Mechanics who fit pulleys, sprockets and couplings to machine shafts need to fix a hub firmly, take it off again years later, and do both on site with one hand tool. Hubs with a standard tapered bore are already in the field, so a replacement must fit them as they are. The product is a taper lock bush with a keyway, supplied with whatever is needed to tighten it. Hub, shaft and key belong to the customer.

It works in dusty, sometimes damp machine rooms, behind the drive's guard. It may wait a year in its box in a dry store.

The maker is a general power-transmission parts shop. It has milling, gear cutting, presses, welding, grinding, turning, sawing, drilling and broaching, and buys in castings, forgings, sintered blanks, bar, heat treatment, coatings and standard hardware.

| Item | Target or limit |
|---|---|
| Volume | 20,000 a year |
| Hub cone | 57.15 mm at large end, 8° included, 25.4 mm long |
| Hub's half holes, parallel to the shaft | On a 54 mm circle: two threaded 3/8 in BSW, 95° either side of a smooth blind one |
| Shaft | 25 mm h9 (0 to −0.052 mm); worn ones down to −0.125 mm |
| Key | 8 x 7 mm, DIN 6885-1 |
| Steady torque | 200 N·m |
| Peak torque | 486 N·m, the rating users apply to this hub series |
| Tightening torque | 25 N·m at most |
| Fitting | Slides by hand onto a full-size shaft |
| Removal | Same hand tool, no puller |
| Projection | Nothing proud of the bush's large face |
| Hub run-out on the shaft | 0.1 mm at most |
| Mass, complete | 400 g at most |
| Storage | No rust after 12 months boxed |

The designer's answer:

**What the hub settles and what it leaves open**

The hub fixes the cone, its length and the hole circle. With a taper of 4° a side, the small end comes to 57.15 − 2 × 25.4 × tan 4° = 53.6 mm. Still open are how the sleeve closes, how torque is shared, where the cuts go, the bore fit, the material and the process.

Three load cases matter: the thrust that seats the cone, the bending that closes the sleeve on an undersized shaft, and the peak torque.

**Closing, gripping and letting go**

1. *Two set screws push the bush in.* They run in the hub's threaded half holes and press on the floors of two smooth blind pockets in the bush. A flange with screws through it would stand out from the hub and would not use the hub's threads. At 20 N·m and a torque factor of 0.25, each screw gives 20 / (0.25 × 0.0095) ≈ 8.4 kN. I design for 8.5 kN.

2. *The key takes the peaks at the shaft.* With dry iron at a friction angle of about 8°, two screws squeeze the ring with 17 kN / tan 12° ≈ 80 kN. The shaft then holds 80 kN × 0.14 × 12.5 mm ≈ 140 N·m. Closing the ring uses some of this, so I count on 125 N·m. Friction alone at 486 N·m would need about 278 kN of squeeze and 59 kN of screw thrust, over three times what the screws give. On the cone, at a mean radius of 27.7 mm, the same squeeze holds 80 kN × 0.14 × 27.7 mm ≈ 310 N·m. Above that the screws, which lie partly in the hub and partly in the bush, have to act as round keys.

3. *A third half hole, threaded in the bush, releases it.* The 4° taper is under the friction angle, so the wedge stays locked when the screws come out. One screw moved to this hole bears on the floor of the hub's smooth hole. Freeing the cone takes about 80 kN × tan(8° − 4°) = 5.6 kN, and one screw gives 8.5 kN.

**Where to cut the ring**

4. *One slit, 2 mm wide, midway between the pockets.* That puts the pockets at ±85° from it and the threaded hole at 180°. Closing from the largest bore, 25.073 mm, to a shaft 0.125 mm under size shortens the bore's circumference by π × 0.198 = 0.62 mm, so about 1.4 mm of slit stays open there.

5. *A relief notch opposite the slit.* The same saw cut crosses the bore and stops 14 mm past the centre, 1.5 mm into the far wall. This leaves 8.2 mm between notch and threaded hole, where the ring flexes.

6. *The keyway lies 125° from the slit, between a pocket and the threaded hole.*
   - In line with the slit, its width would change by π × 0.06 ≈ 0.19 mm on a nominal shaft, against a width tolerance of ±0.018 mm.
   - Opposite the slit, it would cut the flexing section to 6.4 mm.
   - Here it keeps about 9 mm of iron to the pocket and 13 mm to the threaded hole.

**Fits that must survive the closing**

7. *Bore 25 E8, made at 25.06 mm.* It slides on by hand and closes on a nominal shaft after 0.06 / (2 × tan 4°) ≈ 0.4 mm of travel, about a quarter turn of the screws. A shaft 0.125 mm under size takes 1.3 mm.

8. *Keyway 8 mm wide and 3.3 mm deep, corners R 0.25.* The key clears the floor by about 0.3 mm, so the bore does the gripping.

9. *Pockets 10.2 mm across.* This clears the 9.525 mm screw by 0.34 mm a side. The closing ring takes an estimated 0.24 mm of that at most. The thread is 1.02 mm deep. With the screw pushed back against the pocket and the ring closed by a further 0.09 mm, about 0.6 mm still engages the hub. An 11 mm pocket would leave only 0.2 mm.

10. *Pockets 14.5 mm deep to the shoulder, with a 118° drilled floor.* A seated screw 15.9 mm long then ends 0.7 mm below the large face. A pocket 1 mm shallower would leave it 0.3 mm proud.

**Iron rather than steel**

11. *Grey cast iron, EN-GJL-250.* Closing the ring on the smallest h9 shaft bends it to an estimated 225 N/mm², against a tensile strength of 250. Steel is nearly twice as stiff, so the same closing would give some 430 N/mm². Plain mild steel would take a set and not spring fully open for removal. Iron also cuts and broaches cleanly. The mass limit allows a solid wall, so nothing is removed for weight.

12. *Turned from 60 mm continuous-cast bar.* A cast blank would save part of the 588 g of bar that goes into each bush, but it has to be gripped again to finish both ends. From bar, cone and bore are cut in one chucking, which is what the run-out limit needs.

**Bought parts**

- Two socket set screws, 3/8 in BSW x 5/8 in, oval point, class 45H, alloy steel, blackened and oiled, for a 5 mm hexagon key. The hub fixes the thread. The rounded point bears on the sloping floor without digging in an edge.

**Making the bush, with the ring kept stiff to the end**

1. Turn the face and cone, drill and bore, chamfer the bore 0.6 mm and the rims 0.3 mm, and part off.
2. Drill the three half holes in a hardened jig bored to the cone. The jig carries the other half of each hole, so the drill does not wander outwards. Tap the third hole right through.
3. Broach the keyway straight through; the broach carries the corner radius.
4. Saw slit and notch in one pass. This comes last because a split ring would give under every other tool.
5. Tumble, black phosphate and oil. The coat is about 0.005 mm, thin enough for the fits.

**Fitting on site**

1. Degrease shaft, bore and both cones. Oil only the screws' threads and points.
2. Put the bush in the hub, with each smooth half hole facing a threaded one.
3. Start both screws loosely.
4. Lay the key in the shaft and slide hub and bush on.
5. Tighten the screws in turn to 20 N·m.
6. Go round both screws again at 20 N·m until neither moves, then fill the empty hole with grease.
7. Check the torque after 30 to 60 minutes under load, since the points bed into the pocket floors.

**Check against the brief**

| Target | Verdict |
|---|---|
| 20,000 a year | Not shown: it takes stock cutting tools, one drill jig and four set-ups, whose times and cost must be worked out before release |
| Hub cone and half holes | Met: 57.15 mm, 8°, 25.4 mm, 54 mm circle |
| Slides onto a full-size shaft | Met at the bore: 0.040 to 0.073 mm play. Missed at the tightest key: a 7.982 mm keyway binds on 8.000 mm by 0.018 mm, so the keyway's lower limit must be raised above 8.000 mm, coat included |
| Grips h9 shafts | To be tested: estimated 225 N/mm² at the smallest, against 250 |
| Grips shafts 0.125 mm under | Missed on paper: the slit stays open, but the estimate exceeds 300 N/mm² |
| Key 8 x 7 | Met in nominal size: keyway 8 mm wide and 3.3 mm deep, for the 7 − 4 = 3 mm of key that stands out of the shaft |
| Steady 200 N·m | Met by calculation: 16 kN on 3.63 × 25.4 = 92 mm² of flank is 174 N/mm² even with no friction on the shaft, against 325 proof stress in compression; the cone holds about 310 N·m |
| Peak 486 N·m | To be tested: (486 − 125) N·m / 12.5 mm = 28.9 kN, or 313 N/mm² on the flank; the cone's friction falls short, so the screws must carry the rest into the hub |
| Tightening torque | Met: 20 N·m, against 25 at most |
| Removal | To be tested after years in the damp; a clean joint needs 5.6 kN of the screw's 8.5 |
| Nothing proud | Met: screws 0.7 mm below the face |
| Run-out 0.1 mm | To be tested |
| Mass 400 g | Met: about 340 g |
| 12 months' storage | To be tested |

The keyway and the cone's grip are the weak spots in torque. At 486 N·m the keyway has almost no margin, and a bore with no friction would put 422 N/mm² on the flank. The figure is therefore a peak only: running torque times a service factor of at least 2 must stay below it. The section at the threaded hole is the weak spot in closing, so this bush is for h9 shafts or better only. Release for shafts worn below h9 must wait for a second bush, bored 0.073 mm smaller at 24.967 to 25.000 mm: on a 24.875 mm shaft it closes by 0.125 mm at most, as this one does on the smallest h9 shaft, so it hangs on the same test. It costs another stock size and a shaft to measure first, and may not pass over an unworn shaft end. Until the closing test is passed and a way over such an end is worked out, the need to grip worn shafts is missed, and the model doesn't have this second bush.

Seating the cone with a hammer and block would take more than the one hand tool asked for, so step 6 does it by rounds of tightening, until neither screw moves at 20 N·m. The 80 kN squeeze counts on the screws alone, but before any bush is released a trial has to show that the cone seats fully. The peak torque and the closing stay open too. The screws' share at the peak, (486 − 310) N·m / 27 mm ≈ 6.5 kN, has still to be checked on the pocket walls and the hub's half threads, and if the keyway yields or the ring cracks on test, the bush needs a stronger iron.

design.py (build123d, millimetres) builds the pieces and their assembly, and ends with product, the parts list, where each made piece names the folder of its shop programs. Its other words: bodies: what moves as one, the first standing still; joints: a tree, each at 0 in the pose drawn; order: each copy with the way it comes from, and how far; show: about six seconds of the product at work; beside: lies by the product; part_of: the larger machine; yearly: how many are made in a year; spec: the ratings, loads, sizes and flows of such a product.

FILE: design.py
"""Taper lock bush 1610 with a keyed 25 mm bore, and its two set screws."""
from math import cos, radians, tan

from build123d import *


# Cone and hole circle: taper bush 1610 (a 1615 differs only in its length, 38.1)
BIG_D = 57.15
LENGTH = 25.4
TAPER = 4  # degrees a side
SMALL_D = BIG_D - 2 * LENGTH * tan(radians(TAPER))
HOLE_CIRCLE = 54
RIM_CHAMFER = 0.3

# Bore 25 E8 to ISO 286; keyway to DIN 6885-1, for a key 8 x 7
SHAFT_D = 25
BORE_D = SHAFT_D + 0.06
BORE_CHAMFER = 0.6
KEY_W = 8
KEY_DEPTH = 3.3
KEY_TOP = BORE_D / 2 + KEY_DEPTH
KEY_CORNER_R = 0.25

# Slit, and the relief notch that the same saw cut leaves across the bore
SLIT_W = 2
NOTCH_R = 14

# Set screws, bought: 3/8 BSW x 5/8, class 45H, thread to BS 84, socket for a 5 mm key to ISO 2936
THREAD_D = 9.525  # 55 degree Whitworth form, drawn plain on screws and bush
PITCH = 25.4 / 16
THREAD_CHAMFER = 1
SCREW_L = 15.9
POINT_D = 7.2
POINT_L = 2.7
THREAD_L = SCREW_L - POINT_L
DOME_H = 1.9
DOME_R = 3.2
TIP_D = 2
SOCKET_AF = 5.06  # clears the key
SOCKET_DEPTH = 6
SOCKET_MOUTH = 6

# Half holes; angles run anticlockwise from the slit, seen on the large face
POCKET_ANGLES = (85, -85)
JACK_ANGLE = 180
KEY_ANGLE = JACK_ANGLE - 55
POCKET_D = 10.2  # clears the screw as the ring closes, yet keeps it in the hub's half thread
POCKET_DEPTH = 14.5  # a seated screw ends 0.7 under the large face
DRILL_POINT = 118
FLOOR_SLOPE = tan(radians(90 - DRILL_POINT / 2))
POCKET_TIP = POCKET_DEPTH + POCKET_D / 2 * FLOOR_SLOPE
MOUTH_D = 10.6

ROLL = 42
BUSH_PLACE = Location((0, 0, BIG_D / 2 * cos(radians(TAPER))), (90 - TAPER, 0, ROLL))
SCREW_PLACES = ((-18, -65, 0), (7, -46, 0))

# In use. The hub with its half threads, the shaft and the key belong to the host machine.
# A quarter turn of the seated screws drives the bush 0.4 into the hub, whose cone closes the ring
# on a nominal shaft (0.8 turn and 1.3 on one 0.125 under size); the wedge locks itself.
INWARD = -Plane(BUSH_PLACE).z_dir
RUN_IN = 20  # a screw's way from before its pocket to the floor
THRUST = 8500  # newtons from each screw at 20 N m
# Friction carries about 125 N m and the key the rest, at 313 N/mm2 on the flank against the iron's
# 325 proof stress in compression. This bore so wants a service factor of 2 or more (102 N/mm2).
RATED_TORQUE = 486000


def hole_centre(angle, depth=0):
    return Vector(HOLE_CIRCLE / 2, 0, -depth).rotate(Axis.Z, angle)


def make_bush():
    """Large face on z = 0, small end toward -z, slit toward +x."""
    with BuildPart() as bush:
        Cone(SMALL_D / 2, BIG_D / 2, LENGTH, align=(Align.CENTER, Align.CENTER, Align.MAX))
        chamfer(bush.edges().filter_by(GeomType.CIRCLE), RIM_CHAMFER)
        Hole(BORE_D / 2)
        chamfer(bush.edges(Select.LAST).filter_by(GeomType.CIRCLE), BORE_CHAMFER)
        # Smooth blind pockets: the screws run in the hub's half threads and push on these floors
        with Locations([hole_centre(angle) for angle in POCKET_ANGLES]):
            CounterSinkHole(POCKET_D / 2, MOUTH_D / 2, POCKET_DEPTH, counter_sink_angle=90)
            with Locations((0, 0, -POCKET_TIP)):
                Cone(0, POCKET_D / 2, POCKET_TIP - POCKET_DEPTH,
                     align=(Align.CENTER, Align.CENTER, Align.MIN), mode=Mode.SUBTRACT)
        # Threaded half hole: a screw in it jacks the bush out of the hub
        with Locations(hole_centre(JACK_ANGLE)):
            CounterSinkHole(THREAD_D / 2, MOUTH_D / 2, counter_sink_angle=90)
        # Keyway, slit and relief notch
        with BuildSketch():
            RectangleRounded(KEY_TOP, KEY_W, KEY_CORNER_R, rotation=KEY_ANGLE, align=(Align.MIN, Align.CENTER))
            with Locations((-NOTCH_R, 0)):
                Rectangle(BIG_D, SLIT_W, align=(Align.MIN, Align.CENTER))
        extrude(amount=-LENGTH, mode=Mode.SUBTRACT)
    return bush.part


def dome_arc():
    """The screw's rounded point in section, from its side to the flat on its tip."""
    return RadiusArc((POINT_D / 2, SCREW_L - DOME_H), (TIP_D / 2, SCREW_L), -DOME_R)


def make_set_screw():
    """Socket end on z = 0, point up."""
    with BuildPart() as screw:
        with BuildSketch():
            Circle(THREAD_D / 2)
        extrude(amount=THREAD_L)
        chamfer(screw.edges().filter_by(GeomType.CIRCLE), THREAD_CHAMFER)
        with BuildSketch(Plane.XZ):
            with BuildLine():
                dome = dome_arc()
                Polyline(dome @ 1, (0, SCREW_L), (0, THREAD_L), (POINT_D / 2, THREAD_L), dome @ 0)
            make_face()
        revolve()
        # Hexagon socket with a lead-in
        with BuildSketch():
            RegularPolygon(SOCKET_AF / 2, 6, major_radius=False)
        extrude(amount=SOCKET_DEPTH, mode=Mode.SUBTRACT)
        Cone(SOCKET_MOUTH / 2, 0, SOCKET_MOUTH / 2,
             align=(Align.CENTER, Align.CENTER, Align.MIN), mode=Mode.SUBTRACT)
    return screw.part


def fitting_move(name, place, angle):
    """The fitter lifts a loose screw into line with its pocket and runs it in to the floor."""
    dome = dome_arc().positions([k / 20 for k in range(21)])
    seated = POCKET_TIP - max(point.Y + point.X * FLOOR_SLOPE for point in dome)
    start, end = Vector(place), (BUSH_PLACE * Pos(hole_centre(angle, seated - RUN_IN))).position
    about = (end - start).cross(INWARD - Axis.Z.direction).normalized()
    upright, level = (way - about * way.dot(about) for way in (Axis.Z.direction, INWARD))
    swing = upright.get_angle(level)
    centre = (start + end) / 2 + about.cross(end - start) / (2 * tan(radians(swing / 2)))
    return {"name": name, "type": "turn-slide", "on": "bush", "moves": name, "loose": True,
            "at": list(centre), "axis": list(INWARD), "about": list(about),
            "range": {"turn": [0, swing], "slide": [0, RUN_IN]}}


if __name__ == "__main__":
    bush, set_screw = make_bush(), make_set_screw()
    assembly = Compound(children=[
        BUSH_PLACE * bush,  # Bush-1
        *[Location(place) * set_screw for place in SCREW_PLACES],  # Set screw
    ])

joints = [fitting_move(*screw) for screw in zip(("upper screw", "lower screw"), SCREW_PLACES, POCKET_ANGLES)]
key_flank = Plane(BUSH_PLACE * Rot(Z=KEY_ANGLE) * Pos(KEY_TOP - KEY_DEPTH / 2, KEY_W / 2, -LENGTH / 2))
product = {
    "name": "Taper lock bush 1610, bore 25 with keyway",
    "yearly": 20000,
    "part_of": "belt or chain drive: a taper-bored pulley or sprocket on its shaft",
    "pieces": {
        "Bush": {"folder": "bush", "material": "cast iron", "finish": "blackened steel",
                 # Half a thread only: the hub's half of this hole is smooth
                 "threads": [{"male": False, "d": THREAD_D, "pitch": PITCH,
                              "from": list(hole_centre(JACK_ANGLE)),
                              "to": list(hole_centre(JACK_ANGLE, LENGTH))}]},
        "Set screw": {"bought": "socket set screw 3/8 BSW x 5/8, oval point, class 45H, blackened and oiled",
                      "material": "alloy steel 42CrMo4", "finish": "blackened steel", "grams": 5.2,
                      "threads": [{"male": True, "d": THREAD_D, "pitch": PITCH,
                                   "from": [0, 0, 0], "to": [0, 0, THREAD_L]}]},
    },
    "bodies": {"bush": ["Bush-1"], "upper screw": ["Set screw-1"], "lower screw": ["Set screw-2"]},
    "joints": joints,
    "beside": ["Set screw-1", "Set screw-2"],
    # Set out as supplied; the fitter puts bush into hub, then the screws, then all on the shaft
    "order": [{"put": ["Bush-1"]},
              {"put": ["Set screw-1", "Set screw-2"], "from": [0, 0, 1], "travel": 30}],
    "show": [{"move": {f"{joint['name']}.{way}": joint["range"][way][1]}, "seconds": 1.5}
             for joint in joints for way in ("turn", "slide")],
    "spec": {"grams": 340,
             # The whole torque is put on the keyway's flank, with no friction share or hub
             "loads": [*({"on": "Bush-1", "newtons": THRUST, "way": list(INWARD),
                          "at": list((BUSH_PLACE * Pos(hole_centre(angle, POCKET_TIP))).position)}
                         for angle in POCKET_ANGLES),
                       {"on": "Bush-1", "newtons": RATED_TORQUE / (SHAFT_D / 2),
                        "way": list(key_flank.y_dir), "at": list(key_flank.origin)}],
             "mates": [["Bush-1", "taper bush 1610"], ["Bush-1", f"keyed hub {SHAFT_D}"]]},
}
